I'm just back from a data hall builder. They feed racks from overhead and move power boxes every few weeks without shutting down a row. They need a straight section of open track busway: a rigid length of power track, coupled end to end, that takes plug-in tap-off boxes from below anywhere along it. We would build 20,000 a year.

**Duty**
- 400 V three-phase with full neutral, 630 A continuous in all four; rise 55 K at most. Earth at least half a phase's section.
- 31 kA short circuit. Built to IEC 61439-6.
- IP42 in a coupled run. With a place opened for a tap-off, a 12 mm finger must not reach live metal from below.
- Places are opened and closed again by hand, live. Earth makes first. A tap-off offered the wrong way round must not reach live metal.
- No fastener loosened when sections are uncoupled may fall into the racks.
- Hung near both ends, with 500 N of boxes: 1 mm sag at most.
- Within 185 x 85 mm in section, and 35 kg for two people.

**Our existing parts that it must fit (mm)**
- Joint packs: four conductors 11.5 x 37.5 at 23.5 centres, the first 28 left of the centre line; earth 5 x 37.5, 29 further left. Conductor ends 1,370 apart; the last 50 is clamped on both flanks.
- Joint earth strap, on top at each end: slotted, up to 3 thick, two M6 at 32 centres.
- Tap-offs: five like sprung blades, each pressing both ways in a 4.7 gap, 28 deep. Four lie on the conductors' centres, the earth blade 33.85 left of the first. Boxes hook into side grooves 9 deep and 18 high.
- Hangers: a top channel, 50 between lips and 57 under them.

We have sheet metal, welding, machining, painting and assembly in house. Outside suppliers press, forge, cast, mould, extrude, draw and plate.

---

**What the plug-in anywhere rule does to the layout**

The usual compact busway packs flat insulated bars face to face. It cools well, but it can only be tapped at prepared outlets. Here a blade must reach every conductor at any point, so the conductors stand side by side, each open below, with insulation round the rest.

The tap-off blade presses both ways in a 4.7 mm gap, and the joint pack wants 11.5 x 37.5 outside. Two separate strips per pole would fit, each 3.4 thick, but then the blade's spring force pushes the strips apart against plastic that creeps, and there are twice as many bars to fix. I take one inverted U instead, with a slot 4.7 wide and 28 deep. Its section is about 291 mm² (11.5 x 37.5 less the slot and round corners), so 630 A gives 2.2 A/mm². At the locating notch described below, 265 mm² is left, or 2.4 A/mm². The bars are half-hard drawn copper, sawn to 1,370.

The joint pack would squeeze the legs together, so a spacer 4.5 thick fills each end of the slot. That leaves 0.2 of closing in all. A 3 mm spring pin holds it, inside the liner. An M2.5 screw with a serrated washer bites on the ends of both legs and stops it swinging about the pin. Spacers are blanked from 5052 aluminium and tinned, because they lie against copper.

**One housing between the phases**

A folded steel trough would need separate dividers, rails and side grooves, and steel between single conductors heats in their field. One 6063-T6 extrusion gives all of these in a single section, and some 24 km a year carries the die. It is 1,184 long, with 8 mm end plates making 1,200.

The short circuit sizes its webs. The peak is about 2.1 x 31 = 65 kA, and 2e-7 x 65,100² / 0.0235 m is 36 N/mm between thin wires. The three-phase factor of 0.87 and about 0.8 for bars this tall bring it to 25 N/mm. It acts about 18 below the web's root, so the moment is 25 x 18.25 = 456 N mm per mm. A plain 3 mm web would see 456 / 1.5 = 304 MPa and yield. I taper the webs from 3 at the foot to 7.5 at the root, which gives 49 MPa. The two outer webs are 5.25 at the root: 99 MPa if nothing else held them, though both are tied into the housing lower down. The 6 mm roof would see about 100 MPa if all the moment went one way. Yield is about 170.

Each bar lies in a liner of flame-retardant polycarbonate, extruded with 1.5 walls. The bar stands on two ledges, and the liner rests by its ears on the feet of the webs. Below, it narrows to a mouth of 6, which stops a 12 mm finger.

Plastic grows more than the housing: 1,240 mm x 45e-6 x 60 K is 3.3 mm. So each bar and liner is fixed at one point only. A tooth of the rear end plate, 3.5 thick, drops into a notch of 4.5 cut into both, and the liner has 5 mm to grow into at the front.

The end plates are moulded in PA6-GF30 V0 and drawn along the bars. Their windows are open below, so they drop over the bars from above. Each has a collar 25 proud, with ribs between the bars to lengthen the creepage path. Four thread-forming screws hold each plate in open ports of the extrusion.

**Earth first, and one way round**

The earth blade is like the others, so the copper has to come lower. Inside the housing the earth bar has a tongue that reaches 6 below the phases. With its 1 mm bevel, contact starts 5 mm early. The blade runs between this flank and a housing wall 4.7 away. The tongue ends in a flange, bonded to the housing by four M6 screws with conical washers. The flange is tinned and its seat is bare, so no bare copper touches aluminium. It runs the housing's full 1,184, since at 1,150 earth would not make first in the last 17 at each end. Beyond the housing it is cropped off to leave a plain blade for the joint pack. The section there is 177 mm², 61% of a phase.

For all four phase blades of a reversed tap-off to line up, it must sit 14.5 off centre. Its earth blade is then at x = 76, and lands on the housing floor. A pitch further left, the earth blade lands on the last liner's ear or the web's tip beside it. A pitch further right it misses the housing, and a phase blade comes up at x = 66. The lip for the covers' latches would stop that blade only 1.5 below live copper, so the floor runs in to x = 64, beside the latch slot, and stops it 13 below.

**Closing the underside by hand**

A flexible lip along each mouth has no loose parts, but it takes a set where a blade holds it open for years. A full-length cover must be cut at each box. I use eight moulded polycarbonate strips, each 147.7 long and covering all five mouths. A toe hooks in at the left and two latches snap in at the right. The housing floor leaves no room for a finger beside them, so a tab under each strip, 30 long and 7 deep, is pinched to pull it down. A tab 8.5 deep would be easier to grip, but with the joint's earth strap on top it would make the section 86 high. No part of the strip enters a live mouth. A tab in a notch of the last web sets each strip lengthwise, so the 0.3 seams cannot add up to one wide gap.

**Earthing across the joint without loose bolts**

The strap needs two M6 threads on top. Threading the 6 mm roof blind would leave too little thread, and drilling through would let drips in. So the rails are cut back 52 at each end, leaving two bare seats. A die-cast A380 saddle screws down on them, in M5 holes that stop 2.2 short of the roof's inside. The saddle carries a tinned copper pad and two M6 bolts with 6 mm of thread. A clip in a groove near each bolt's tip stops it after 3.6 of backing off, enough for the 3 mm strap and the washer's cone. The bolts are made for us because of that groove; other screws, washers, clips and pins are bought.

**Assembly**

1. Put the earth bar in from below and tighten its screws with a gauge strip in the slot.
2. Pin and screw the spacers into each busbar, slide its liner on, and slide both into their cell.
3. Line up the notches with a comb, drop both end plates on and screw them.
4. Build up each saddle with pad, washers, bolts and clips, then screw it to its seats.
5. Snap up the eight strips.

**Check against the brief**

The model that follows has neither the make-up strips nor the tap-offs' guides asked for below; both are needed before release.

- **630 A, 55 K:** to be tested. Warm copper loses about 39 W a bar (630² x 97 µΩ), so I take 160 W with eddy loss. Over 0.55 m² at 10 W/m²K the skin rises 29 K; I estimate 36 K at the copper. That is over the 30 K often asked of rack hardware. The buyer must be asked whether the racks hold the busway to that, since the joint pack and tap-off fix the copper's section.
- **Earth section:** met, 61% at the ends.
- **31 kA:** about 100 MPa against 170 by calculation, but the reliefs for the bonding bolts leave only 1.5 of the roof over a cell near each end. The stress there has to be worked out first; then to be tested.
- **IEC 61439-6:** to be tested as a type, with the insulation for 400 V.
- **IP42:** to be tested, and only in a run; missed beside a box that is shorter than its opening. There is no gasket; the closed roof sheds drips and the end plates drain the edge slots. A section alone has bare bar ends, so it must not be live before its joint packs are on.
- **12 mm finger from below:** met along the housing, mouth 6. The end plates' arches are open below, and the front liner ends 7.5 short of the collar's face, so the joint packs must cover the bars there; this has to be checked on them.
- **Live change by hand:** not shown until the pull that frees both latches is worked out and tried on the tab. Openings come in steps of 148. Any length left open beside a box is finger-safe and not IP4X. A short make-up strip for each box length must close it, with the box set hard against the next strip; its latching has to be worked out.
- **Earth first:** missed if the tap-off is tilted. Held level, it is met by 5 mm over the housing's full 1,184, but a sideways tilt of 3 degrees uses that up at the far conductor. Guides must be added to the tap-offs, to run up the housing's sides and hold the box level before a phase blade can touch copper: it still hangs 28 low then, and with the earth strap fitted the 85 allowed leaves only 7 under the end plates. Their fixing to the existing boxes has to be worked out.
- **Reversed tap-off:** to be tested. It stops well short of live copper near the centre line, and 13 short, on the housing floor, when held 38 to the right.
- **No falling fasteners:** met for the strap's bolts, which stay captive. The joint packs' and hangers' own fasteners aren't in the model, and must be checked for the same.
- **Sag:** met by calculation. With a second moment near 1.0e6 mm⁴, 500 N at mid-span and the section's own weight give about 0.35 mm.
- **Section:** met at nominal sizes only, 165 x 84.5 from the strips' tabs to the bolt heads with a 3 mm earth strap under them, and 81.5 high without it. The tolerances in that height have to be added up, and the tabs shortened if they come to more than the 0.5 left.
- **Mass:** met, 30.0 kg, of which 17 is copper. There are no handles; it is lifted by the side grooves.
- **Existing parts:** met on pitch, slots, channel, strap and side grooves. The grooves are plain, 9 deep and 18 high throughout; a sloped ceiling and an upstand on the ledge would leave the hooks 10 at the back and 16.5 at the mouth. The earth blade is only 2.5 thick over its lowest 3.5, and the spacer screws stand 2.5 beyond each conductor end; both must be tried in the joint pack.

design.py (build123d, millimetres) builds the pieces and their assembly, and ends with product, the parts list, where each made piece names the folder of its shop programs. Its other words: joins: how the copies of a body hold; flexible: thin and springy; order: each copy with the way it comes from, and how far; stands: false if it is held, hung or bolted down; mounted: what a wall, door or bench holds; part_of: the larger machine; carries: the load of its use; yearly: how many are made in a year; spec: the ratings, loads, sizes and flows of such a product; turn: leaves its place by turning; tools: tool points with their payload.

FILE: design.py
"""Open track busway, 630 A straight section: three phases, neutral and earth in copper."""
from math import radians, tan

from build123d import *

LENGTH, WIDTH, HEIGHT = 1200, 165, 69
WALL, PLAY, EDGE_R = 2.5, 0.25, 0.5

# Bars. They stand off centre, and the earth and its slot off pitch, so that joint packs and tap-offs fit one way only.
PROJECTION = 85
BAR_L = LENGTH + 2 * PROJECTION
PITCH, FIRST_X = 23.5, -28
BAR_XS = [FIRST_X + i * PITCH for i in range(4)]
GAP_XS = [x - PITCH / 2 for x in BAR_XS]
BAR_W, BAR_H, BAR_R, BAR_Z = 11.5, 37.5, 4.5, 14
SLOT_W, SLOT_H = 4.7, 28
END_BREAK = 0.4  # chamfer on the cut edges of the bars' ends
EARTH_X, EARTH_W, EARTH_R = -57, 5, 2
TONGUE_W, TONGUE_H = 2.5, 3.5
EARTH_LEAD, EARTH_BEVEL = 6, 1  # in the housing the tongue reaches below the phases, so earth makes first
FLANGE_W, FLANGE_L = 19, 1184  # and ends in a flange, as long as the housing, that is bolted to it
BOND_X, BOND_PITCH, BOND_HOLE = -47.5, 360, 7  # four bolts from below
BOND_YS = [(i - 1.5) * BOND_PITCH for i in range(4)]
FLANGE_Z = BAR_Z - EARTH_LEAD
BOND_Z = FLANGE_Z + TONGUE_W

# End plates
PLATE_T, PLATE_CLIP, PLATE_FOOT, PLATE_R = 8, (13.5, 14.5), 5, 3.5
DRAFT, SHUT_OFF, MOULD_R = 1, 3, 0.7  # for the mould
COLLAR_XS, COLLAR_TOP, COLLAR_L = (-63.5, 54), 59.5, 25
COLLAR_FRONT = PLATE_T + COLLAR_L
ARCH_Z = 14.5
RIB_W, RIB_L, RIB_DRAFT = 7, 7, 6
GUSSET_ZS, GUSSET_W, GUSSET_L, GUSSET_T = (27, 55), 14, 20, 2
PORTS = [(-71.5, 46.5), (-76, 19), (66.5, 38), (70, 19)]
PLATE_SCREW = (5.5, 19, 10.4, 4.5)  # thread, length, head across, head high
PLATE_HOLE, PLATE_BOSS, TIE_T = 6.5, 10.5, 1.5  # behind the flange
DRAIN_H, DRAIN_DEPTH = 3, 2.5  # lets drips out of the housing's edge slots
WINDOW_PLAY = 0.5  # round each bar in the collar
TOOTH_T, NOTCH_W, NOTCH_DEPTH = 3.5, 4.5, 3  # the one fixed point of each busbar and liner, at the rear plate
NOTCH_Y = LENGTH / 2 + COLLAR_L - TOOTH_T / 2

# Housing
HOUSING_L = LENGTH - 2 * PLATE_T
SIDE_X, FLOOR_Z, ROOF_Z, RAIL_H = 81, 1, 60, 8
FOOT_BEVEL, EDGE_BEVEL = 4, (3.5, 6.5)
GROOVE_X, GROOVE_ZS = 72, (24, 42)  # for the tap-off's hooks: ledge and ceiling
EDGE_SLOT_XS, EDGE_SLOT_Z = (63, 74.5), 51  # for hanger clips
RAIL_XS, RAIL_CUT = (25, 40, 45), 52  # lip, crest and foot; cut back at each end
SEAT_XS, SEAT_YS, SEAT_H = (28.5, 36.5), (8, 41), 6  # what is left of each rail under a saddle
ROOF_T, WEB_T, FOOT_W = 6, 3, 9  # the cells inside
WEB_ROOT, TAPER_ZS, HAUNCH = 7.5, (15, 42), 3  # the webs thicken toward the roof, for a short circuit of 31 kA
PROFILE_R = 0.4  # on every corner, for the die
PORT_D, PORT_GAP, PORT_REACH, PORT_MOUTHS = 4.4, 2.2, 8, (-135, -45, -90, -90)  # open screw ports; the first opens into the side groove
MOUTH_W = 6  # for the tap-off's blades
EARTH_PLAY, KEEPER_Z, BOND_T = 0.75, 45, 9  # round the earth bar; roof of its slot; metal that its bolts thread into
EARTH_SLOT_X = EARTH_X - EARTH_W / 2 - SLOT_W  # the wall that backs the tap-off's earth blade
TOE_DEPTH, TOE_H = 4.5, 2.5  # groove for the closure strips' toes
LATCH_X, LATCH_W, LATCH_Z, LATCH_LIP = BAR_XS[-1] + (PITCH + WEB_T) / 2, 6, 15, 1  # slot and lip for their latches
GUIDE_Z, GUIDE_BEVEL = 4, 1.5  # the last web's tip sets each strip sideways; lead-in on it and on the lip
KEY_X = 64  # beside the latch slot: from here outward a reversed tap-off's blades land on the floor

# Liners. Each is notched with its bar for the rear plate's tooth, and is free to grow toward the front collar.
LINER_T, SKIRT_T, LINER_Z = 1.5, 2, 2  # inside the housing but for their mouths
LINER_FLOAT, LINER_TAIL = 5, 4  # short of the front collar's inner face, and past the rear one's outer face
LINER_L = LENGTH + 2 * COLLAR_L - WALL - LINER_FLOAT + LINER_TAIL
LINER_Y = LENGTH / 2 + COLLAR_L + LINER_TAIL - LINER_L / 2
LINER_W = BAR_W + 2 * (PLAY + LINER_T)
HEAD_ROOM = 0.5  # over the bar, which stands on the ledges
THROAT_W, LEAD_IN = 8, 1  # behind and before the lips
EAR_W = 19  # over the ears that lie on the housing's webs

# Closure strips. Each shuts all five mouths over a short length, and is unclipped by hand where a tap-off goes.
STRIPS, STRIP_GAP, STRIP_T = 8, 0.3, 1.5  # on the underside
STRIP_PITCH = HOUSING_L / STRIPS
STRIP_L = STRIP_PITCH - STRIP_GAP
STRIP_YS = [(i + 0.5) * STRIP_PITCH - HOUSING_L / 2 for i in range(STRIPS)]
INDEX_X, INDEX_W, INDEX_DEPTH = LATCH_X - WEB_T / 2, 3, 2.5  # a notch in the last web's tip sets each strip lengthwise
TAB_L, TAB_H, TAB_PLAY, TAB_BEVEL = 2.5, 4, 0.1, 0.5  # the strip's tab in that notch keeps its seams shut to IP4X
TOE_PLAY, GUIDE_T, GUIDE_H = 1.5, 1.4, 5  # the toe floats sideways, and a rib bears on the last web
ARM_W, ARM_Y, ARM_TOP, ARM_TIP = 8, 40, 19, 0.8  # two latches: width, place, top and its thickness
PULL_L, PULL_H = 30, 7  # a tab underneath, pinched to draw the strip down; within the 85 allowed with a strap 3 thick on top
BASE_Z = PULL_H - (LINER_Z - STRIP_T)  # the end plates' feet stand this far above the tabs' lower edges in the assembly
BARB, BARB_H = 0.8, 1.4  # free shape, with its 30 degree ramp a little into the lip's edge

# Saddles and bonding pads
SADDLE_YS, SADDLE_T = (0.5, RAIL_CUT - 1.5), 2
SADDLE_GAP = 0.5  # over the roof, so that it bears on its two seats alone
SADDLE_Z, SADDLE_H = ROOF_Z + SADDLE_GAP, RAIL_H - SADDLE_GAP
CAST_DRAFT, CAST_R = 3, 0.8  # for the die
TOP_X, TOP_Y, TOP_HOLE = sum(SEAT_XS) / 2, 36, 5.5
TOP_SCREW, TOP_WASHER = (5, 10, 9.5, 3.7), (5.3, 10, 0.6)  # the washer bites through the paint
TOP_TAP, TOP_CORE, TOP_DRILL = 8.6, 4.2, 9.8  # depth of thread, tap drill and its depth, blind in the roof
PAD_W, PAD_L, PAD_T, PAD_R, PAD_HOLE = 48, 30, 2, 2, 6.6
PAD_Y, PAD_TOP = 15.5, HEIGHT + 0.5
PAD_Z = PAD_TOP - PAD_T
BOLT_X, BOLT_Y = 16, 12
BOLT_D, BOLT_L, BOLT_AF, BOLT_HEAD, BOLT_CORE = 6, 14, 10, 4, 5
HEAD_D, HEAD_FACE, HEAD_BEVEL = 11.6, 9.5, 0.5  # a bolt's head before it is trimmed, its top face, and the bevel between
BOLT_WASHER, BOLT_BOSS = (6.4, 14, 1.5), 15  # keeps an earth joint pressed, and bears on the boss with its whole rim
CAPTIVE_L, CAPTIVE_TIP = 15, 1.2  # a bonding bolt's shank, and its end beyond the clip
CLIP_BORE, CLIP_D, CLIP_T, CLIP_GROOVE = 4, 9, 0.7, 0.75  # E-clip DIN 6799 4, which keeps that bolt in its saddle
CLIP_Z = CAPTIVE_TIP - CAPTIVE_L
RELIEF_D, RELIEF_DEPTH = 11, 4.5  # in the roof, for the bolts' tips and clips until a strap is fitted
RECESS_DEPTH = 1  # for the clips under the saddle, so that the bolts back off far enough for the strap

# Spacers
SPACER_T, SPACER_H, SPACER_R = 4.5, 24.5, 1.5
WINDOW_Z, WINDOW_H, WINDOW_DEPTH = 15.5, 4, 7
STOP_Z, STOP_SCREW, STOP_WASHER = 8.5, (2.5, 4, 5, 2.1), (2.7, 5.5, 0.4)  # the washer spans the slot
STOP_TAP, STOP_CORE, STOP_DRILL = 5, 2.05, 6.5  # depth of thread, tap drill and its depth
SPACER_L, HEEL_L, HEEL_H = 87, 28, 27.5  # the heel, just under the slot's round corners, sets its height for pinning
PIN_Y, PIN_Z = SPACER_L - HEEL_L / 2, SLOT_H / 2  # inside the liner
PIN_D, PIN_L, PIN_WALL, PIN_SLOT = 3, 10, 0.6, 0.36  # spring pins

UP = (Align.CENTER, Align.MIN)
STANDING = (Align.CENTER, Align.CENTER, Align.MIN)
HANGING = (Align.CENTER, Align.CENTER, Align.MAX)
SIDES = (-1, 1)


def between(x0, x1, z0, z1):
    return [(x0, z0), (x1, z0), (x1, z1), (x0, z1)]


def mirrored(half):
    return [(-x, z) for x, z in reversed(half)]


def round_topped(width, height, radius):
    with BuildSketch() as s:
        Rectangle(width, height, align=UP)
        fillet(s.vertices().group_by(Axis.Y)[-1], radius)
    return s.sketch


def length_of(section, length):
    with BuildPart() as stock:
        with BuildSketch(Plane.XZ):
            add(section)
        extrude(amount=length / 2, both=True)
    return stock.part


def blade(width, radius):
    """A bar's outside, chamfered round both ends."""
    with BuildPart() as bar:
        add(length_of(round_topped(width, BAR_H, radius), BAR_L))
        chamfer(bar.edges().filter_by(Axis.Y, reverse=True), END_BREAK)
    return bar.part


def housing_section():
    (ledge, top), (lip, crest, foot), (shoulder, edge) = GROOVE_ZS, RAIL_XS, EDGE_SLOT_XS
    bevel_z, rail_z, inner_x = ROOF_Z - EDGE_BEVEL[1], ROOF_Z + RAIL_H, SIDE_X - WALL
    floor, shelf, ceiling, seat = FLOOR_Z + WALL, EDGE_SLOT_Z - WALL, ROOF_Z - ROOF_T, BAR_Z - SKIRT_T
    outline = [(SIDE_X - FOOT_BEVEL, FLOOR_Z), (SIDE_X, FLOOR_Z + FOOT_BEVEL),
               (SIDE_X, ledge), (GROOVE_X, ledge), (GROOVE_X, top), (SIDE_X, top),
               (SIDE_X, bevel_z), (SIDE_X - EDGE_BEVEL[0], ROOF_Z), (edge, ROOF_Z), (inner_x, bevel_z - 1),
               (inner_x, EDGE_SLOT_Z), (shoulder, EDGE_SLOT_Z), (shoulder, ROOF_Z),
               (foot, ROOF_Z), (crest, rail_z), (lip, rail_z), (lip, rail_z - WALL), (SEAT_XS[0], rail_z - WALL), (SEAT_XS[0], ROOF_Z)]
    corner = [(inner_x - WALL, floor), (inner_x, floor + WALL)]
    # A tap-off's earth blade goes up between the earth bar and the wall at its left, as a phase blade does between two legs.
    wall, toe, ramp = EARTH_SLOT_X, EARTH_SLOT_X - TOE_DEPTH, floor + TOE_H + TOE_DEPTH
    left, right = [EARTH_X + side * (EARTH_W / 2 + EARTH_PLAY) for side in SIDES]
    head, flange = BAR_Z + BAR_H + EARTH_PLAY, left + FLANGE_W + 2 * EARTH_PLAY
    earth_way = [(wall - FLOOR_Z - LEAD_IN, 0), (wall, FLOOR_Z + LEAD_IN), (wall, floor), (toe, floor), (toe, floor + TOE_H), (wall, ramp),
                 (wall, KEEPER_Z), (left, KEEPER_Z), (left, head), (right, head), (right, BOND_Z), (flange, BOND_Z), (flange, seat - WEB_T)]
    # At the right, the slot for the closure strips' latches, and the floor that runs in beside it.
    web, catch, leg = LATCH_X - WEB_T, LATCH_X + LATCH_W, LATCH_X + LATCH_W + LATCH_LIP
    latch_way = [(web, seat - WEB_T), (web, GUIDE_Z), (LATCH_X - GUIDE_BEVEL, GUIDE_Z), (LATCH_X, GUIDE_Z + GUIDE_BEVEL), (LATCH_X, ledge - WALL),
                 (leg, ledge - WALL), (leg, LATCH_Z), (catch, LATCH_Z), (catch, LATCH_Z - WALL + GUIDE_BEVEL), (catch + GUIDE_BEVEL, LATCH_Z - WALL),
                 (leg + WEB_T, LATCH_Z - WALL), (leg + WEB_T, PORTS[3][1]), (inner_x, PORTS[3][1]), *reversed(corner), (KEY_X, floor), (KEY_X, 0)]
    left_hollow = [(wall - WEB_T, ledge - WALL), (-inner_x, ledge - WALL), *mirrored(corner),
                   (toe - WALL, floor), (toe - WALL, floor + TOE_H + 1), (wall - WEB_T, ramp + 0.5)]
    bond_hollow = between(right + WALL, GAP_XS[0] - WEB_T / 2, BOND_Z + BOND_T, ceiling)
    right_hollow = [(LATCH_X, ledge), (GROOVE_X - WALL, ledge), (GROOVE_X - WALL, top + WALL), (inner_x, top + WALL), (inner_x, shelf), (LATCH_X, shelf)]
    # Four cells, open below. Each liner lies by its ears on the feet of two webs, and is guided between their roots.
    gap, wide, narrow = [(PITCH - thick) / 2 for thick in (FOOT_W, WEB_T, WEB_ROOT)]
    flank = [(gap, 0), (gap, seat), (wide, seat), (wide, TAPER_ZS[0]), (narrow, TAPER_ZS[1]), (narrow, ceiling - HAUNCH), (narrow - HAUNCH, ceiling)]
    with BuildSketch() as s:
        Polygon(*outline, *mirrored(outline), align=None)
        for hollow in (earth_way + latch_way, left_hollow, bond_hollow, right_hollow):
            Polygon(*hollow, align=None, mode=Mode.SUBTRACT)
        with Locations([(x, 0) for x in BAR_XS]):
            Polygon(*flank, *mirrored(flank), align=None, mode=Mode.SUBTRACT)
        with Locations(PORTS[1:]):  # the first lies in solid metal
            Circle(PORT_D / 2 + WALL)
        with Locations([Location(port, way) for port, way in zip(PORTS, PORT_MOUTHS)]):
            Circle(PORT_D / 2, mode=Mode.SUBTRACT)
            Rectangle(PORT_REACH, PORT_GAP, align=(Align.MIN, Align.CENTER), mode=Mode.SUBTRACT)
        corners = [v for v in s.vertices() if not (GAP_XS[0] < v.X < LATCH_X and round(v.Y) in TAPER_ZS)]
        fillet([v for v in corners if all((Vector(v) - Vector(port)).length > PORT_D / 2 + WALL + EDGE_R for port in PORTS)], PROFILE_R)
    return s.sketch


def make_housing():
    with BuildPart() as housing:
        add(length_of(housing_section(), HOUSING_L))
        with Locations([(0, end * HOUSING_L / 2, ROOF_Z) for end in SIDES]):
            Box(WIDTH, 2 * RAIL_CUT, RAIL_H, align=STANDING, mode=Mode.SUBTRACT)
        with Locations((0, 0, ROOF_Z)), GridLocations(2 * TOP_X, HOUSING_L - sum(SEAT_YS), 2, 2):
            Box(SEAT_XS[1] - SEAT_XS[0], SEAT_YS[1] - SEAT_YS[0], SEAT_H, align=STANDING)
        with Locations((0, 0, ROOF_Z + SEAT_H)), GridLocations(2 * TOP_X, HOUSING_L - 2 * TOP_Y, 2, 2):
            Hole(TOP_SCREW[0] / 2, TOP_TAP)
            Hole(TOP_CORE / 2, TOP_DRILL)
        with Locations((0, 0, ROOF_Z)), GridLocations(2 * BOLT_X, HOUSING_L - 2 * BOLT_Y, 2, 2):
            Hole(RELIEF_D / 2, RELIEF_DEPTH)
        with Locations([(BOND_X, y, BOND_Z + BOND_T) for y in BOND_YS]):
            Hole(BOLT_D / 2, BOND_T)
        with Locations([(INDEX_X, y, GUIDE_Z) for y in STRIP_YS]):
            Box(2 * WEB_T, INDEX_W, INDEX_DEPTH, align=STANDING, mode=Mode.SUBTRACT)
    return housing.part


def busbar_section():
    # The slot takes a tap-off's blade, and the flanks the joint pack's splice plates: the maker's own faces.
    with BuildSketch() as s:
        add(round_topped(BAR_W, BAR_H, BAR_R))
        Rectangle(SLOT_W, SLOT_H, align=UP, mode=Mode.SUBTRACT)
        fillet(s.vertices().filter_by_position(Axis.Y, 0, SLOT_H), EDGE_R)
    return s.sketch


def make_busbar():
    with BuildPart() as bar:
        add(length_of(busbar_section(), BAR_L))
        # The slot's edges, which the spacers cover, stay square as a seat for their washers.
        add(blade(BAR_W, BAR_R), mode=Mode.INTERSECT)
        with Locations((0, NOTCH_Y, BAR_H)):
            Box(BAR_W, NOTCH_W, NOTCH_DEPTH, align=HANGING, mode=Mode.SUBTRACT)
        with Locations([Location((0, end * (BAR_L / 2 - PIN_Y), PIN_Z), (0, 90, 0)) for end in SIDES]):
            Hole(PIN_D / 2)
    return bar.part


def earth_section():
    left, tongue, low = -EARTH_W / 2, TONGUE_W - EARTH_W / 2, -EARTH_LEAD
    with BuildSketch() as s:
        with Locations((0, TONGUE_H)):
            add(round_topped(EARTH_W, BAR_H - TONGUE_H, EARTH_R))
        Polygon((left, low + EARTH_BEVEL), (left + EARTH_BEVEL, low), (left + FLANGE_W, low), (left + FLANGE_W, low + TONGUE_W),
                (tongue, low + TONGUE_W), (tongue, TONGUE_H), (left, TONGUE_H), align=None)
        fillet(s.vertices().filter_by_position(Axis.Y, low, TONGUE_H), EDGE_R)
    return s.sketch


def make_earth_bar():
    """Its flange is cropped off at both ends, which leaves a plain blade for the joint pack."""
    with BuildPart() as bar:
        add(length_of(earth_section(), BAR_L))
        with BuildPart(mode=Mode.INTERSECT):
            add(blade(EARTH_W, EARTH_R))
            Box(2 * FLANGE_W, FLANGE_L, EARTH_LEAD, align=HANGING)
        with Locations([(BOND_X - EARTH_X, y, 0) for y in BOND_YS]):
            Hole(BOND_HOLE / 2, EARTH_LEAD)
    return bar.part


def liner_section():
    # The bar stands on the two ledges at z = 0. The mouth below them is too narrow for a finger.
    mouth, back, low = MOUTH_W / 2, THROAT_W / 2, LINER_Z - BAR_Z
    skirt = [(EAR_W / 2, low), (EAR_W / 2, low + WALL), (back + SKIRT_T, low + WALL),
             (back + SKIRT_T, -SKIRT_T), (EAR_W / 2, -SKIRT_T), (EAR_W / 2, 0)]
    throat = [(mouth + LEAD_IN, low), (mouth, low + LEAD_IN), (mouth, low + WALL), (back, low + WALL),
              (back, -SKIRT_T - LEAD_IN), (mouth, -SKIRT_T), (mouth, 0)]
    with BuildSketch() as s:
        add(round_topped(LINER_W, BAR_H + HEAD_ROOM + LINER_T, BAR_R + PLAY + LINER_T))
        Polygon(*skirt, *mirrored(skirt), align=None)
        add(round_topped(BAR_W + 2 * PLAY, BAR_H + HEAD_ROOM, BAR_R + PLAY), mode=Mode.SUBTRACT)
        Polygon(*throat, *mirrored(throat), align=None, mode=Mode.SUBTRACT)
        fillet(s.vertices().filter_by_position(Axis.Y, low, 0), EDGE_R)
    return s.sketch


def make_liner():
    with BuildPart() as liner:
        add(length_of(liner_section(), LINER_L))
        with Locations((0, NOTCH_Y - LINER_Y, BAR_H - NOTCH_DEPTH)):
            Box(LINER_W, NOTCH_W, 2 * NOTCH_DEPTH, align=STANDING, mode=Mode.SUBTRACT)
    return liner.part


def strip_underside():
    """From the toe's tip, along the panel and up a latch to the tip of its barb."""
    toe, low, root = FLOOR_Z + WALL, LINER_Z - STRIP_T, LATCH_Z - BARB_H / 2
    step, catch = EARTH_SLOT_X + TOE_PLAY, LATCH_X + LATCH_W
    edge = catch - (root - low) * tan(radians(SHUT_OFF))
    return [(step - TOE_DEPTH, toe), (step, toe), (step + 1, low), (edge, low), (catch, root), (catch + BARB, root + BARB_H)]

def make_closure_strip():
    """Its toe is hooked in at the left, and it swings up against the liners until both latches spring over their lip.
    The tab underneath, pinched between finger and thumb, draws it down again."""
    tip, step, heel, edge, root, barb = strip_underside()
    top, back = tip[1] + STRIP_T, edge[0] - STRIP_T
    with BuildPart() as strip:
        with BuildSketch(Plane.XZ) as panel:
            Polygon(tip, step, heel, edge, (edge[0], LINER_Z), (heel[0] + STRIP_T, LINER_Z), (step[0] + STRIP_T, top), (tip[0], top), align=None)
            with Locations((LATCH_X, LINER_Z)):
                Trapezoid(GUIDE_T, GUIDE_H, 90 - DRAFT, align=(Align.MIN, Align.MIN))
            fillet(panel.vertices().filter_by_position(Axis.X, step[0], back).filter_by_position(Axis.Y, LINER_Z - PLAY, top + PLAY), EDGE_R)
        extrude(amount=STRIP_L / 2, both=True)
        with BuildPart() as tab:
            with BuildSketch(Plane.XY.offset(LINER_Z)), Locations((LATCH_X - TAB_L, 0)):
                Rectangle(TAB_L + GUIDE_T / 2, INDEX_W - 2 * TAB_PLAY, align=(Align.MIN, Align.CENTER))
            extrude(amount=TAB_H, taper=DRAFT)
            chamfer(tab.edges().filter_by(Axis.X).group_by(Axis.Z)[-1], TAB_BEVEL)
        with BuildPart(mode=Mode.PRIVATE) as arm:
            with BuildSketch(Plane.XZ):
                Polygon((back, edge[1]), edge, root, barb, (root[0] - PLAY, ARM_TOP), (root[0] - PLAY - ARM_TIP, ARM_TOP), align=None)
            extrude(amount=ARM_W / 2, both=True)
            draft(arm.faces().filter_by(Axis.Y), Plane.XY, DRAFT)
        with Locations([(0, side * ARM_Y, 0) for side in SIDES]):
            add(arm.part)
        roots = strip.edges().filter_by(Axis.Y).filter_by_position(Axis.X, back, back + PLAY)
        fillet(roots.filter_by_position(Axis.Z, LINER_Z - PLAY, LINER_Z + PLAY), MOULD_R)
        with BuildSketch(Plane(origin=(LATCH_X + LATCH_W / 2, 0, edge[1]), x_dir=(1, 0, 0), z_dir=(0, 0, -1))):
            Rectangle(STRIP_T, PULL_L)
        extrude(amount=PULL_H, taper=DRAFT)
    return strip.part


def flange_outline():
    x = WIDTH / 2
    half = [(x - PLATE_FOOT, 0), (x, PLATE_FOOT), (x, HEIGHT - PLATE_CLIP[1]), (x - PLATE_CLIP[0], HEIGHT)]
    with BuildSketch() as s:
        Polygon(*half, *mirrored(half), align=None)
        fillet(s.vertices(), PLATE_R)
    return s.sketch

def end_plate_outside():
    """The front plate before it is cored. It bears on the housing at y = 0."""
    with BuildPart() as plate:
        with BuildSketch(Plane.XZ):
            add(flange_outline())
        extrude(amount=PLATE_T, taper=DRAFT)
        fillet(plate.faces().sort_by(Axis.Y)[0].edges(), 2 * EDGE_R)
        with BuildSketch(Plane.XZ) as collar:
            Polygon(*between(*COLLAR_XS, ARCH_Z - 2, COLLAR_TOP), align=None)
            fillet(collar.vertices(), 2 * MOULD_R)
        extrude(amount=COLLAR_FRONT, taper=DRAFT)
        fillet(plate.faces().filter_by_position(Axis.Y, -PLATE_T, -PLATE_T)[0].inner_wires()[0].edges(), MOULD_R)
        # Ribs lengthen the creepage path from bar to bar.
        with BuildSketch(Plane.XZ.offset(COLLAR_FRONT)), Locations([(x, ARCH_Z) for x in GAP_XS]):
            Rectangle(RIB_W, COLLAR_TOP - ARCH_Z - 1, align=UP)
        extrude(amount=RIB_L, taper=RIB_DRAFT)
        for z in GUSSET_ZS:
            for x, out in zip(COLLAR_XS, SIDES):
                with BuildSketch(Plane.XZ.offset(PLATE_T)), Locations((x, z)):
                    Rectangle(2 * GUSSET_W, GUSSET_T)
                with BuildSketch(Plane.XZ.offset(PLATE_T + GUSSET_L)), Locations((x - out * WALL / 2, z)):
                    Rectangle(WALL / 2, GUSSET_T * 0.7)
                loft(ruled=True)
        # The liners' mouths run out through the arch between the legs.
        with BuildSketch(Plane.XZ):
            Polygon(*between(*COLLAR_XS, -1, ARCH_Z), align=None)
        extrude(amount=COLLAR_FRONT + RIB_L, taper=-SHUT_OFF, mode=Mode.SUBTRACT)
    return plate.part


def end_plate(face_t, play, tooth):
    """The windows are open below, so the plate drops over the bars. At the rear they pass the liners too, and their tops are teeth in the notches."""
    inside, dam = Plane.XZ.offset(COLLAR_FRONT - face_t), EDGE_SLOT_Z - (WALL - TIE_T) / 2
    with BuildPart() as plate:
        add(end_plate_outside())
        with BuildSketch(Plane.XZ):
            add(flange_outline())
            offset(amount=-WALL)
            Polygon(*between(*COLLAR_XS, 0, COLLAR_TOP), align=None, mode=Mode.SUBTRACT)
            Polygon(*between(COLLAR_XS[0] - WALL, COLLAR_XS[1] + WALL, 0, ARCH_Z + 1.5), align=None, mode=Mode.SUBTRACT)
            with Locations(PORTS):
                Circle(PLATE_BOSS / 2, mode=Mode.SUBTRACT)
            for x, z in PORTS[1:]:  # the dam below ties the first
                Polygon(*between(*sorted((x, 2 * x)), z - TIE_T / 2, z + TIE_T / 2), align=None, mode=Mode.SUBTRACT)
            # A dam under each edge slot turns drips out through a notch in the rim.
            Polygon(*between(-WIDTH, WIDTH, dam - TIE_T, dam), align=None, mode=Mode.SUBTRACT)
        extrude(amount=PLATE_T - WALL, taper=DRAFT, mode=Mode.SUBTRACT)
        fillet(plate.edges().filter_by_position(Axis.Y, WALL - PLATE_T, WALL - PLATE_T), MOULD_R)
        with BuildSketch(Plane.XZ), Locations([(side * WIDTH / 2, dam) for side in SIDES]):
            Rectangle(4 * WALL, DRAIN_H, align=UP)
        extrude(amount=DRAIN_DEPTH, taper=DRAFT, mode=Mode.SUBTRACT)
        with BuildSketch(Plane.XZ) as room:
            Polygon(*between(COLLAR_XS[0] + WALL, COLLAR_XS[1] - WALL, 0, COLLAR_TOP - WALL), align=None)
            fillet(room.vertices(), 2 * MOULD_R)
        extrude(amount=COLLAR_FRONT - face_t, taper=DRAFT, mode=Mode.SUBTRACT)
        with BuildSketch(inside), Locations([(x, 0) for x in GAP_XS]):
            Rectangle(RIB_W / 2, COLLAR_TOP - 1.5 * WALL, align=UP)
        extrude(amount=face_t + RIB_L - WALL, taper=RIB_DRAFT, mode=Mode.SUBTRACT)
        with BuildSketch(inside):
            with Locations([(x, BAR_Z) for x in BAR_XS]):
                add(round_topped(BAR_W + 2 * play, BAR_H + play, BAR_R + play))
            Rectangle(WIDTH, BAR_Z + BAR_H + WINDOW_PLAY - tooth, align=UP, mode=Mode.INTERSECT)
            with Locations((EARTH_X, BAR_Z)):
                add(round_topped(EARTH_W + 2 * WINDOW_PLAY, BAR_H + WINDOW_PLAY, EARTH_R + WINDOW_PLAY))
        extrude(amount=face_t, mode=Mode.SUBTRACT)
        with BuildSketch(Plane.XZ), Locations(PORTS):
            Circle(PLATE_HOLE / 2)
        extrude(amount=PLATE_T, mode=Mode.SUBTRACT)
    return plate.part


def make_front_plate():
    return end_plate(WALL, WINDOW_PLAY, 0)


def make_rear_plate():
    return mirror(end_plate(TOOTH_T, PLAY + LINER_T + WINDOW_PLAY, NOTCH_DEPTH), Plane.XZ)


def saddle_outside():
    """It caps the two bare seats where the rails are cut back, continues the rails and carries the bonding pad."""
    lip, crest, foot = RAIL_XS
    with BuildPart() as saddle:
        with BuildSketch():
            Polygon(*between(lip, foot, *SADDLE_YS), align=None)
        extrude(amount=SADDLE_H, taper=CAST_DRAFT)
        split(bisect_by=Plane(origin=(crest, 0, SADDLE_H), z_dir=(RAIL_H, 0, foot - crest)), keep=Keep.BOTTOM)
        with BuildSketch():
            Polygon(*between(-lip - SADDLE_T, lip + SADDLE_T, *SADDLE_YS), align=None)
        extrude(amount=SADDLE_T, taper=CAST_DRAFT)
        with BuildSketch(), Locations((BOLT_X, BOLT_Y)):
            Circle(BOLT_BOSS / 2)
        extrude(amount=PAD_Z - SADDLE_Z, taper=CAST_DRAFT)
        mirror(about=Plane.YZ)
        fillet([e for e in saddle.edges().filter_by_position(Axis.Z, SADDLE_T, SADDLE_T) if abs(e.center().X) > 1], CAST_R)
    return saddle.part


def saddle_casting():
    lip, crest, _ = RAIL_XS
    depth = SEAT_H - SADDLE_GAP
    with BuildPart() as saddle:
        add(saddle_outside())
        # Pockets for the seats
        with BuildSketch() as pocket:
            Polygon(*between(lip + SADDLE_T, crest - 0.5, SADDLE_YS[0] + SADDLE_T, SADDLE_YS[1] - SADDLE_T), align=None)
            fillet(pocket.vertices(), 2 * CAST_R)
            mirror(about=Plane.YZ)
        extrude(amount=depth, dir=(0, 0, 1), taper=CAST_DRAFT, mode=Mode.SUBTRACT)
        fillet(saddle.edges().filter_by_position(Axis.Z, depth, depth), CAST_R)
        with BuildSketch(), Locations([(side * BOLT_X, BOLT_Y) for side in SIDES]):
            Circle(RELIEF_D / 2)
        extrude(amount=RECESS_DEPTH, taper=CAST_DRAFT, mode=Mode.SUBTRACT)
    return saddle.part


def make_saddle():
    with BuildPart() as saddle:
        add(saddle_casting())
        with Locations([(side * TOP_X, TOP_Y, SADDLE_H) for side in SIDES]):
            Hole(TOP_HOLE / 2)
        with Locations([(side * BOLT_X, BOLT_Y, SADDLE_H) for side in SIDES]):
            Hole(BOLT_D / 2)
    return saddle.part


def make_bonding_pad():
    """The joint pack's slotted earth strap, up to 3 thick, is bolted on it, M6 to ISO 262."""
    with BuildPart() as pad:
        with BuildSketch():
            RectangleRounded(PAD_W, PAD_L, PAD_R)
            with Locations([(side * BOLT_X, BOLT_Y - PAD_Y) for side in SIDES]):
                Circle(PAD_HOLE / 2, mode=Mode.SUBTRACT)
        extrude(amount=PAD_T)
    return pad.part


def spacer_outline():
    heel, low, high = SPACER_L - HEEL_L, WINDOW_Z - WINDOW_H / 2, WINDOW_Z + WINDOW_H / 2
    return [(0, 0), (SPACER_L, 0), (SPACER_L, HEEL_H), (heel, HEEL_H), (heel, SPACER_H), (0, SPACER_H),
            (0, high), (WINDOW_DEPTH, high), (WINDOW_DEPTH, low), (0, low)]


def make_spacer():
    """It fills the end of a busbar's slot, so that the joint pack cannot close the legs."""
    with BuildPart() as spacer:
        with BuildSketch(Plane.YZ) as s:
            Polygon(*spacer_outline(), align=None)
            fillet(s.vertices(), SPACER_R)
            with Locations((PIN_Y, PIN_Z)):
                Circle(PIN_D / 2, mode=Mode.SUBTRACT)
        extrude(amount=SPACER_T / 2, both=True)
        with Locations(Location((0, 0, STOP_Z), (90, 0, 0))):
            Hole(STOP_SCREW[0] / 2, STOP_TAP)
            Hole(STOP_CORE / 2, STOP_DRILL)
    return spacer.part


def make_spring_pin():
    with BuildPart() as pin:
        Cylinder(PIN_D / 2, PIN_L)
        chamfer(pin.edges().filter_by(GeomType.CIRCLE), PIN_WALL, PIN_WALL / 2)
        Hole(PIN_D / 2 - PIN_WALL)
        with Locations((0, -PIN_D / 2, 0)):
            Box(PIN_SLOT, PIN_D, PIN_L, mode=Mode.SUBTRACT)
    return pin.part


def pan_screw(thread, length, across, high):
    with BuildPart() as screw:
        Cylinder(across / 2, high, align=STANDING)
        fillet(screw.edges().sort_by(Axis.Z)[-1], 0.6 * high)
        Cylinder(thread / 2, length, align=HANGING)
        with Locations((0, 0, high)), PolarLocations(0, 2, angular_range=180):
            Box(across / 2, across / 9, high / 2, align=HANGING, mode=Mode.SUBTRACT)
    return screw.part


def make_plate_screw():
    return pan_screw(*PLATE_SCREW)


def make_top_screw():
    return pan_screw(*TOP_SCREW)


def make_spacer_screw():
    """Its springy washer bites on the ends of both legs, so that the spacer cannot swing about its pin."""
    return pan_screw(*STOP_SCREW)


def head_profile():
    return [(HEAD_D / 2, 0), (HEAD_D / 2, BOLT_HEAD - HEAD_BEVEL), (HEAD_FACE / 2, BOLT_HEAD), (0, BOLT_HEAD)]


def hex_bolt(length):
    with BuildPart() as bolt:
        with BuildSketch(Plane.XZ):
            Polygon((0, 0), *head_profile(), align=None)
        revolve()
        with BuildSketch():
            RegularPolygon(BOLT_AF / 2, 6, major_radius=False)
        extrude(amount=BOLT_HEAD, mode=Mode.INTERSECT)
        Cylinder(BOLT_D / 2, length, align=HANGING)
    return bolt.part


def make_earth_screw():
    return hex_bolt(BOLT_L)


def make_bonding_bolt():
    """Captive: it backs off 3.6, until the clip in its groove meets the saddle. Its head is that of ISO 4017 M6, and is tightened to 7 N m."""
    with BuildPart() as bolt:
        add(hex_bolt(CAPTIVE_L))
        with BuildSketch(Plane.XY.offset(CLIP_Z)):
            Circle(BOLT_D)
            Circle(CLIP_BORE / 2, mode=Mode.SUBTRACT)
        extrude(amount=CLIP_GROOVE, mode=Mode.SUBTRACT)
    return bolt.part


def make_bolt_clip():
    with BuildPart() as clip:
        add(washer(CLIP_BORE, CLIP_D, CLIP_T))
        Box(CLIP_D, 0.8 * CLIP_BORE, CLIP_T, align=(Align.MIN, Align.CENTER, Align.MIN), mode=Mode.SUBTRACT)
    return clip.part


def washer(bore, across, thick):
    # Lock washers are pressed flat, and their teeth or cone are left off
    with BuildPart() as ring:
        Cylinder(across / 2, thick, align=STANDING)
        Hole(bore / 2)
    return ring.part


def make_top_washer():
    return washer(*TOP_WASHER)


def make_spacer_washer():
    return washer(*STOP_WASHER)


def make_earth_washer():
    return washer(*BOLT_WASHER)


def make_bonding_washer():
    return washer(*BOLT_WASHER)


if __name__ == "__main__":
    busbar, liner, spacer, saddle, pad = make_busbar(), make_liner(), make_spacer(), make_saddle(), make_bonding_pad()
    plate_screw, top_screw, spacer_screw = make_plate_screw(), make_top_screw(), make_spacer_screw()
    top_washer, spacer_washer, bonding_washer = make_top_washer(), make_spacer_washer(), make_bonding_washer()
    pin, bolt, strip = make_spring_pin(), make_bonding_bolt(), make_closure_strip()
    earth_washer, earth_screw, clip = make_earth_washer(), make_earth_screw(), make_bolt_clip()
    ends = [Rot(0, 0, turn) * Pos(0, -HOUSING_L / 2, BASE_Z) for turn in (0, 180)]
    tips = [Pos(x, 0, BASE_Z + BAR_Z) * Rot(0, 0, turn) * Pos(0, -BAR_L / 2, 0) for turn in (0, 180) for x in BAR_XS]
    stops = [tip * Location((0, 0, STOP_Z), (90, 0, 0)) for tip in tips]
    tops = [end * Pos(side * TOP_X, TOP_Y, ROOF_Z + RAIL_H) for end in ends for side in SIDES]
    seats = [end * Pos(side * BOLT_X, BOLT_Y, PAD_TOP) for end in ends for side in SIDES]
    bonds = [Location((BOND_X, y, BASE_Z + FLANGE_Z), (180, 0, 0)) for y in BOND_YS]
    assembly = Compound(children=[
        Location((0, 0, BASE_Z)) * make_housing(),  # Housing-1
        *[Pos(x, LINER_Y, BASE_Z + BAR_Z) * liner for x in BAR_XS],  # Liner
        *[Pos(x, 0, BASE_Z + BAR_Z) * busbar for x in BAR_XS],  # Busbar
        *[tip * spacer for tip in tips],  # Spacer
        *[stop * spacer_washer for stop in stops],  # Spacer washer
        *[stop * Pos(0, 0, STOP_WASHER[2]) * spacer_screw for stop in stops],  # Spacer screw
        *[tip * Location((0, PIN_Y, PIN_Z), (0, 90, 0)) * pin for tip in tips],  # Spring pin
        Location((EARTH_X, 0, BASE_Z + BAR_Z)) * make_earth_bar(),  # Earth bar-1
        *[bond * earth_washer for bond in bonds],  # Earth washer
        *[bond * Pos(0, 0, BOLT_WASHER[2]) * earth_screw for bond in bonds],  # Earth screw
        Location((0, -HOUSING_L / 2, BASE_Z)) * make_front_plate(),  # Front plate-1
        Location((0, HOUSING_L / 2, BASE_Z)) * make_rear_plate(),  # Rear plate-1
        *[Location((x, end * LENGTH / 2, BASE_Z + z), (-90 * end, 0, 0)) * plate_screw for end in SIDES for x, z in PORTS],  # Plate screw
        *[end * Pos(0, 0, SADDLE_Z) * saddle for end in ends],  # Saddle
        *[top * top_washer for top in tops],  # Top washer
        *[top * Pos(0, 0, TOP_WASHER[2]) * top_screw for top in tops],  # Top screw
        *[end * Pos(0, PAD_Y, PAD_Z) * pad for end in ends],  # Bonding pad
        *[seat * bonding_washer for seat in seats],  # Bonding washer
        *[seat * Pos(0, 0, BOLT_WASHER[2]) * bolt for seat in seats],  # Bonding bolt
        *[seat * Pos(0, 0, BOLT_WASHER[2] + CLIP_Z) * Rot(0, 0, 90) * clip for seat in seats],  # Bolt clip
        *[Pos(0, y, BASE_Z) * strip for y in STRIP_YS],  # Closure strip
    ])


def copies(name, first, last):
    return [f"{name}-{i}" for i in range(first, last + 1)]


def bar_steps(n):
    steps = [{"put": [f"Busbar-{n}"]}]
    for i, end in zip((n, n + 4), SIDES):
        steps += [{"put": [f"Spacer-{i}"], "from": [0, 0, -1], "travel": BAR_H},
                  {"put": [f"Spring pin-{i}"], "from": [1, 0, 0], "travel": 15},
                  *[{"put": [f"Spacer {name}-{i}"], "from": [0, end, 0], "travel": 10} for name in ("washer", "screw")]]
    steps += [{"put": [f"Liner-{n}"], "from": [0, 1, 0], "travel": BAR_L}]
    return [{"group": f"bar {n}", "steps": steps}, {"put": [f"@bar {n}"], "from": [0, -1, 0], "travel": BAR_L}]


def saddle_steps(n, end):
    steps = [{"put": [f"Saddle-{n}"]}, {"put": [f"Bonding pad-{n}"], "from": [0, 0, 1], "travel": 20},
             *[{"put": copies(name, 2 * n - 1, 2 * n), "from": [0, 0, 1], "travel": 20} for name in ("Bonding washer", "Bonding bolt")],
             {"put": copies("Bolt clip", 2 * n - 1, 2 * n), "from": [0, end, 0], "travel": 20}]
    return [{"group": f"saddle {n}", "steps": steps}, {"put": [f"@saddle {n}"], "from": [0, 0, 1], "travel": 20}]


LIVE = (("Busbar", 4), ("Spacer", 8), ("Spacer washer", 8), ("Spacer screw", 8), ("Spring pin", 8))
LOCK_WASHER = {"material": "spring steel", "finish": "zinc steel"}
CONICAL_WASHER = {"bought": "conical spring washer M6, DIN 6796, 6.4 x 14 x 1.5", **LOCK_WASHER, "grams": 1.43}

product = {
    "name": "Open track busway, 630 A straight section",
    "yearly": 20000,
    "pieces": {
        "Housing": {"folder": "housing", "material": "aluminium 6063-T6", "finish": "white paint"},
        "Liner": {"folder": "liner", "material": "PC V0", "finish": "light grey plastic"},
        "Closure strip": {"folder": "closure_strip", "material": "PC V0", "finish": "light grey plastic", "flexible": True},
        "Busbar": {"folder": "busbar", "material": "copper", "finish": "copper"},
        "Earth bar": {"folder": "earth_bar", "material": "copper", "finish": "copper"},  # tinned inside the housing
        "Spacer": {"folder": "spacer", "material": "aluminium 5052-H32", "finish": "tin"},
        "Front plate": {"folder": "front_plate", "material": "PA6-GF30 V0", "finish": "white plastic"},
        "Rear plate": {"folder": "rear_plate", "material": "PA6-GF30 V0", "finish": "white plastic"},
        "Saddle": {"folder": "saddle", "material": "aluminium A380", "finish": "white paint"},
        "Bonding pad": {"folder": "bonding_pad", "material": "copper", "finish": "tin"},
        "Bonding bolt": {"folder": "bonding_bolt", "material": "bolt steel 23MnB4", "finish": "zinc steel"},
        "Plate screw": {"bought": "TAPPING 5.5x19"},
        "Top screw": {"bought": "ISO7045 M5x10"},
        "Spacer screw": {"bought": "ISO7045 M2.5x4"},
        "Earth screw": {"bought": "ISO4017 M6x14"},
        "Bolt clip": {"bought": "DIN6799 4"},
        "Top washer": {"bought": "serrated lock washer M5, DIN 6798 A, 5.3 x 10 x 0.6", **LOCK_WASHER, "grams": 0.25},
        "Spacer washer": {"bought": "serrated lock washer M2.5, DIN 6798 A, 2.7 x 5.5 x 0.4", **LOCK_WASHER, "grams": 0.05},
        "Earth washer": CONICAL_WASHER,
        "Bonding washer": CONICAL_WASHER,
        "Spring pin": {"bought": "slotted spring pin ISO 8752 3 x 10, heavy duty, 6.32 kN, zinc flake", "material": "spring steel",
                       "finish": "zinc steel", "grams": 0.326, "flexible": True},
    },
    # The spring pins are 3.3 to 3.5 across when free, and are drawn squeezed to their holes
    "joins": [*[[f"Spring pin-{i}", held, "press"] for n in range(1, 5) for i in (n, n + 4) for held in (f"Busbar-{n}", f"Spacer-{i}")],
              *[[strip, "Housing-1", "snap"] for strip in copies("Closure strip", 1, STRIPS)]],
    "order": [
        {"put": ["Housing-1"]},
        # A gauge strip in the earth slot sets its width while the four bolts are tightened.
        {"put": ["Earth bar-1"], "from": [0, 0, -1], "travel": HEIGHT},
        *[{"put": copies(name, 1, 4), "from": [0, 0, -1], "travel": 30} for name in ("Earth washer", "Earth screw")],
        *[step for n in range(1, 5) for step in bar_steps(n)],
        # A comb in the notches lines up bars and liners for the rear plate's teeth.
        {"put": ["Front plate-1", "Rear plate-1"], "from": [0, 0, 1], "travel": HEIGHT},
        {"put": copies("Plate screw", 1, 4), "from": [0, -1, 0], "travel": 25},
        {"put": copies("Plate screw", 5, 8), "from": [0, 1, 0], "travel": 25},
        *[step for n, end in enumerate(SIDES, 1) for step in saddle_steps(n, end)],
        *[{"put": copies(name, 1, 4), "from": [0, 0, 1], "travel": 20} for name in ("Top washer", "Top screw")],
        *[{"put": [strip], "turn": {"at": [EARTH_SLOT_X, 0, BASE_Z + FLOOR_Z + WALL], "axis": [0, 1, 0], "angle": 12}, "path": [[3, 0, 0], [0, 0, -10]]}
          for strip in copies("Closure strip", 1, STRIPS)],
    ],
    "stands": False,
    "mounted": ["Housing-1"],  # it hangs by its two top rails from hangers, which are sold separately
    "part_of": "busway run",
    "carries": [{"on": ["Housing-1"], "newtons": 500}],  # tap-off boxes, which hang by the ledges of the side grooves

    "spec": {
        "size": [WIDTH, BAR_L + 2 * (STOP_WASHER[2] + STOP_SCREW[3]), BASE_Z + PAD_TOP + BOLT_WASHER[2] + BOLT_HEAD],
        "grams": 30000,
        "ip": 42,  # only in a run, where joint packs cover both ends; alone, its bar ends are bare and its arches open
        "volts": 400,
        "watts": 160,  # its own loss with all four bars at full load, not the 436 kVA that it carries
        # The bars rise about 29 K on three phases and 36 K with the neutral loaded too, where a busway may rise 55 K.
        # Busbar-4 is the full-size neutral. The phases stand at 400 V to each other and 230 V to earth
        "amps": {bar: 630 for bar in copies("Busbar", 1, 4)},
        "live": {copy: 400 for name, count in LIVE for copy in copies(name, 1, count)},
        # A tap-off's blade going in. A short circuit of 31 kA also pushes each bar sideways, by 25 N a mm at its peak
        "loads": [{"on": "Busbar-2", "newtons": 150, "way": [0, 0, 1], "at": [BAR_XS[1], 0, BASE_Z + BAR_Z + SLOT_H]}],
        # The bar ends, mouths, grooves and rails mate too, with the maker's own joint packs, tap-offs and hangers
        "mates": [[copy, "M6"] for copy in copies("Saddle", 1, 2)],
        # Never live: the run is isolated, the captive bonding bolts are slackened, and both joint packs and the hangers come off first
        "swap": {"pull": [0, 0, -1], "grip": "Housing-1", "tools": True, "undo": copies("Bonding bolt", 1, 4)},
    },
}
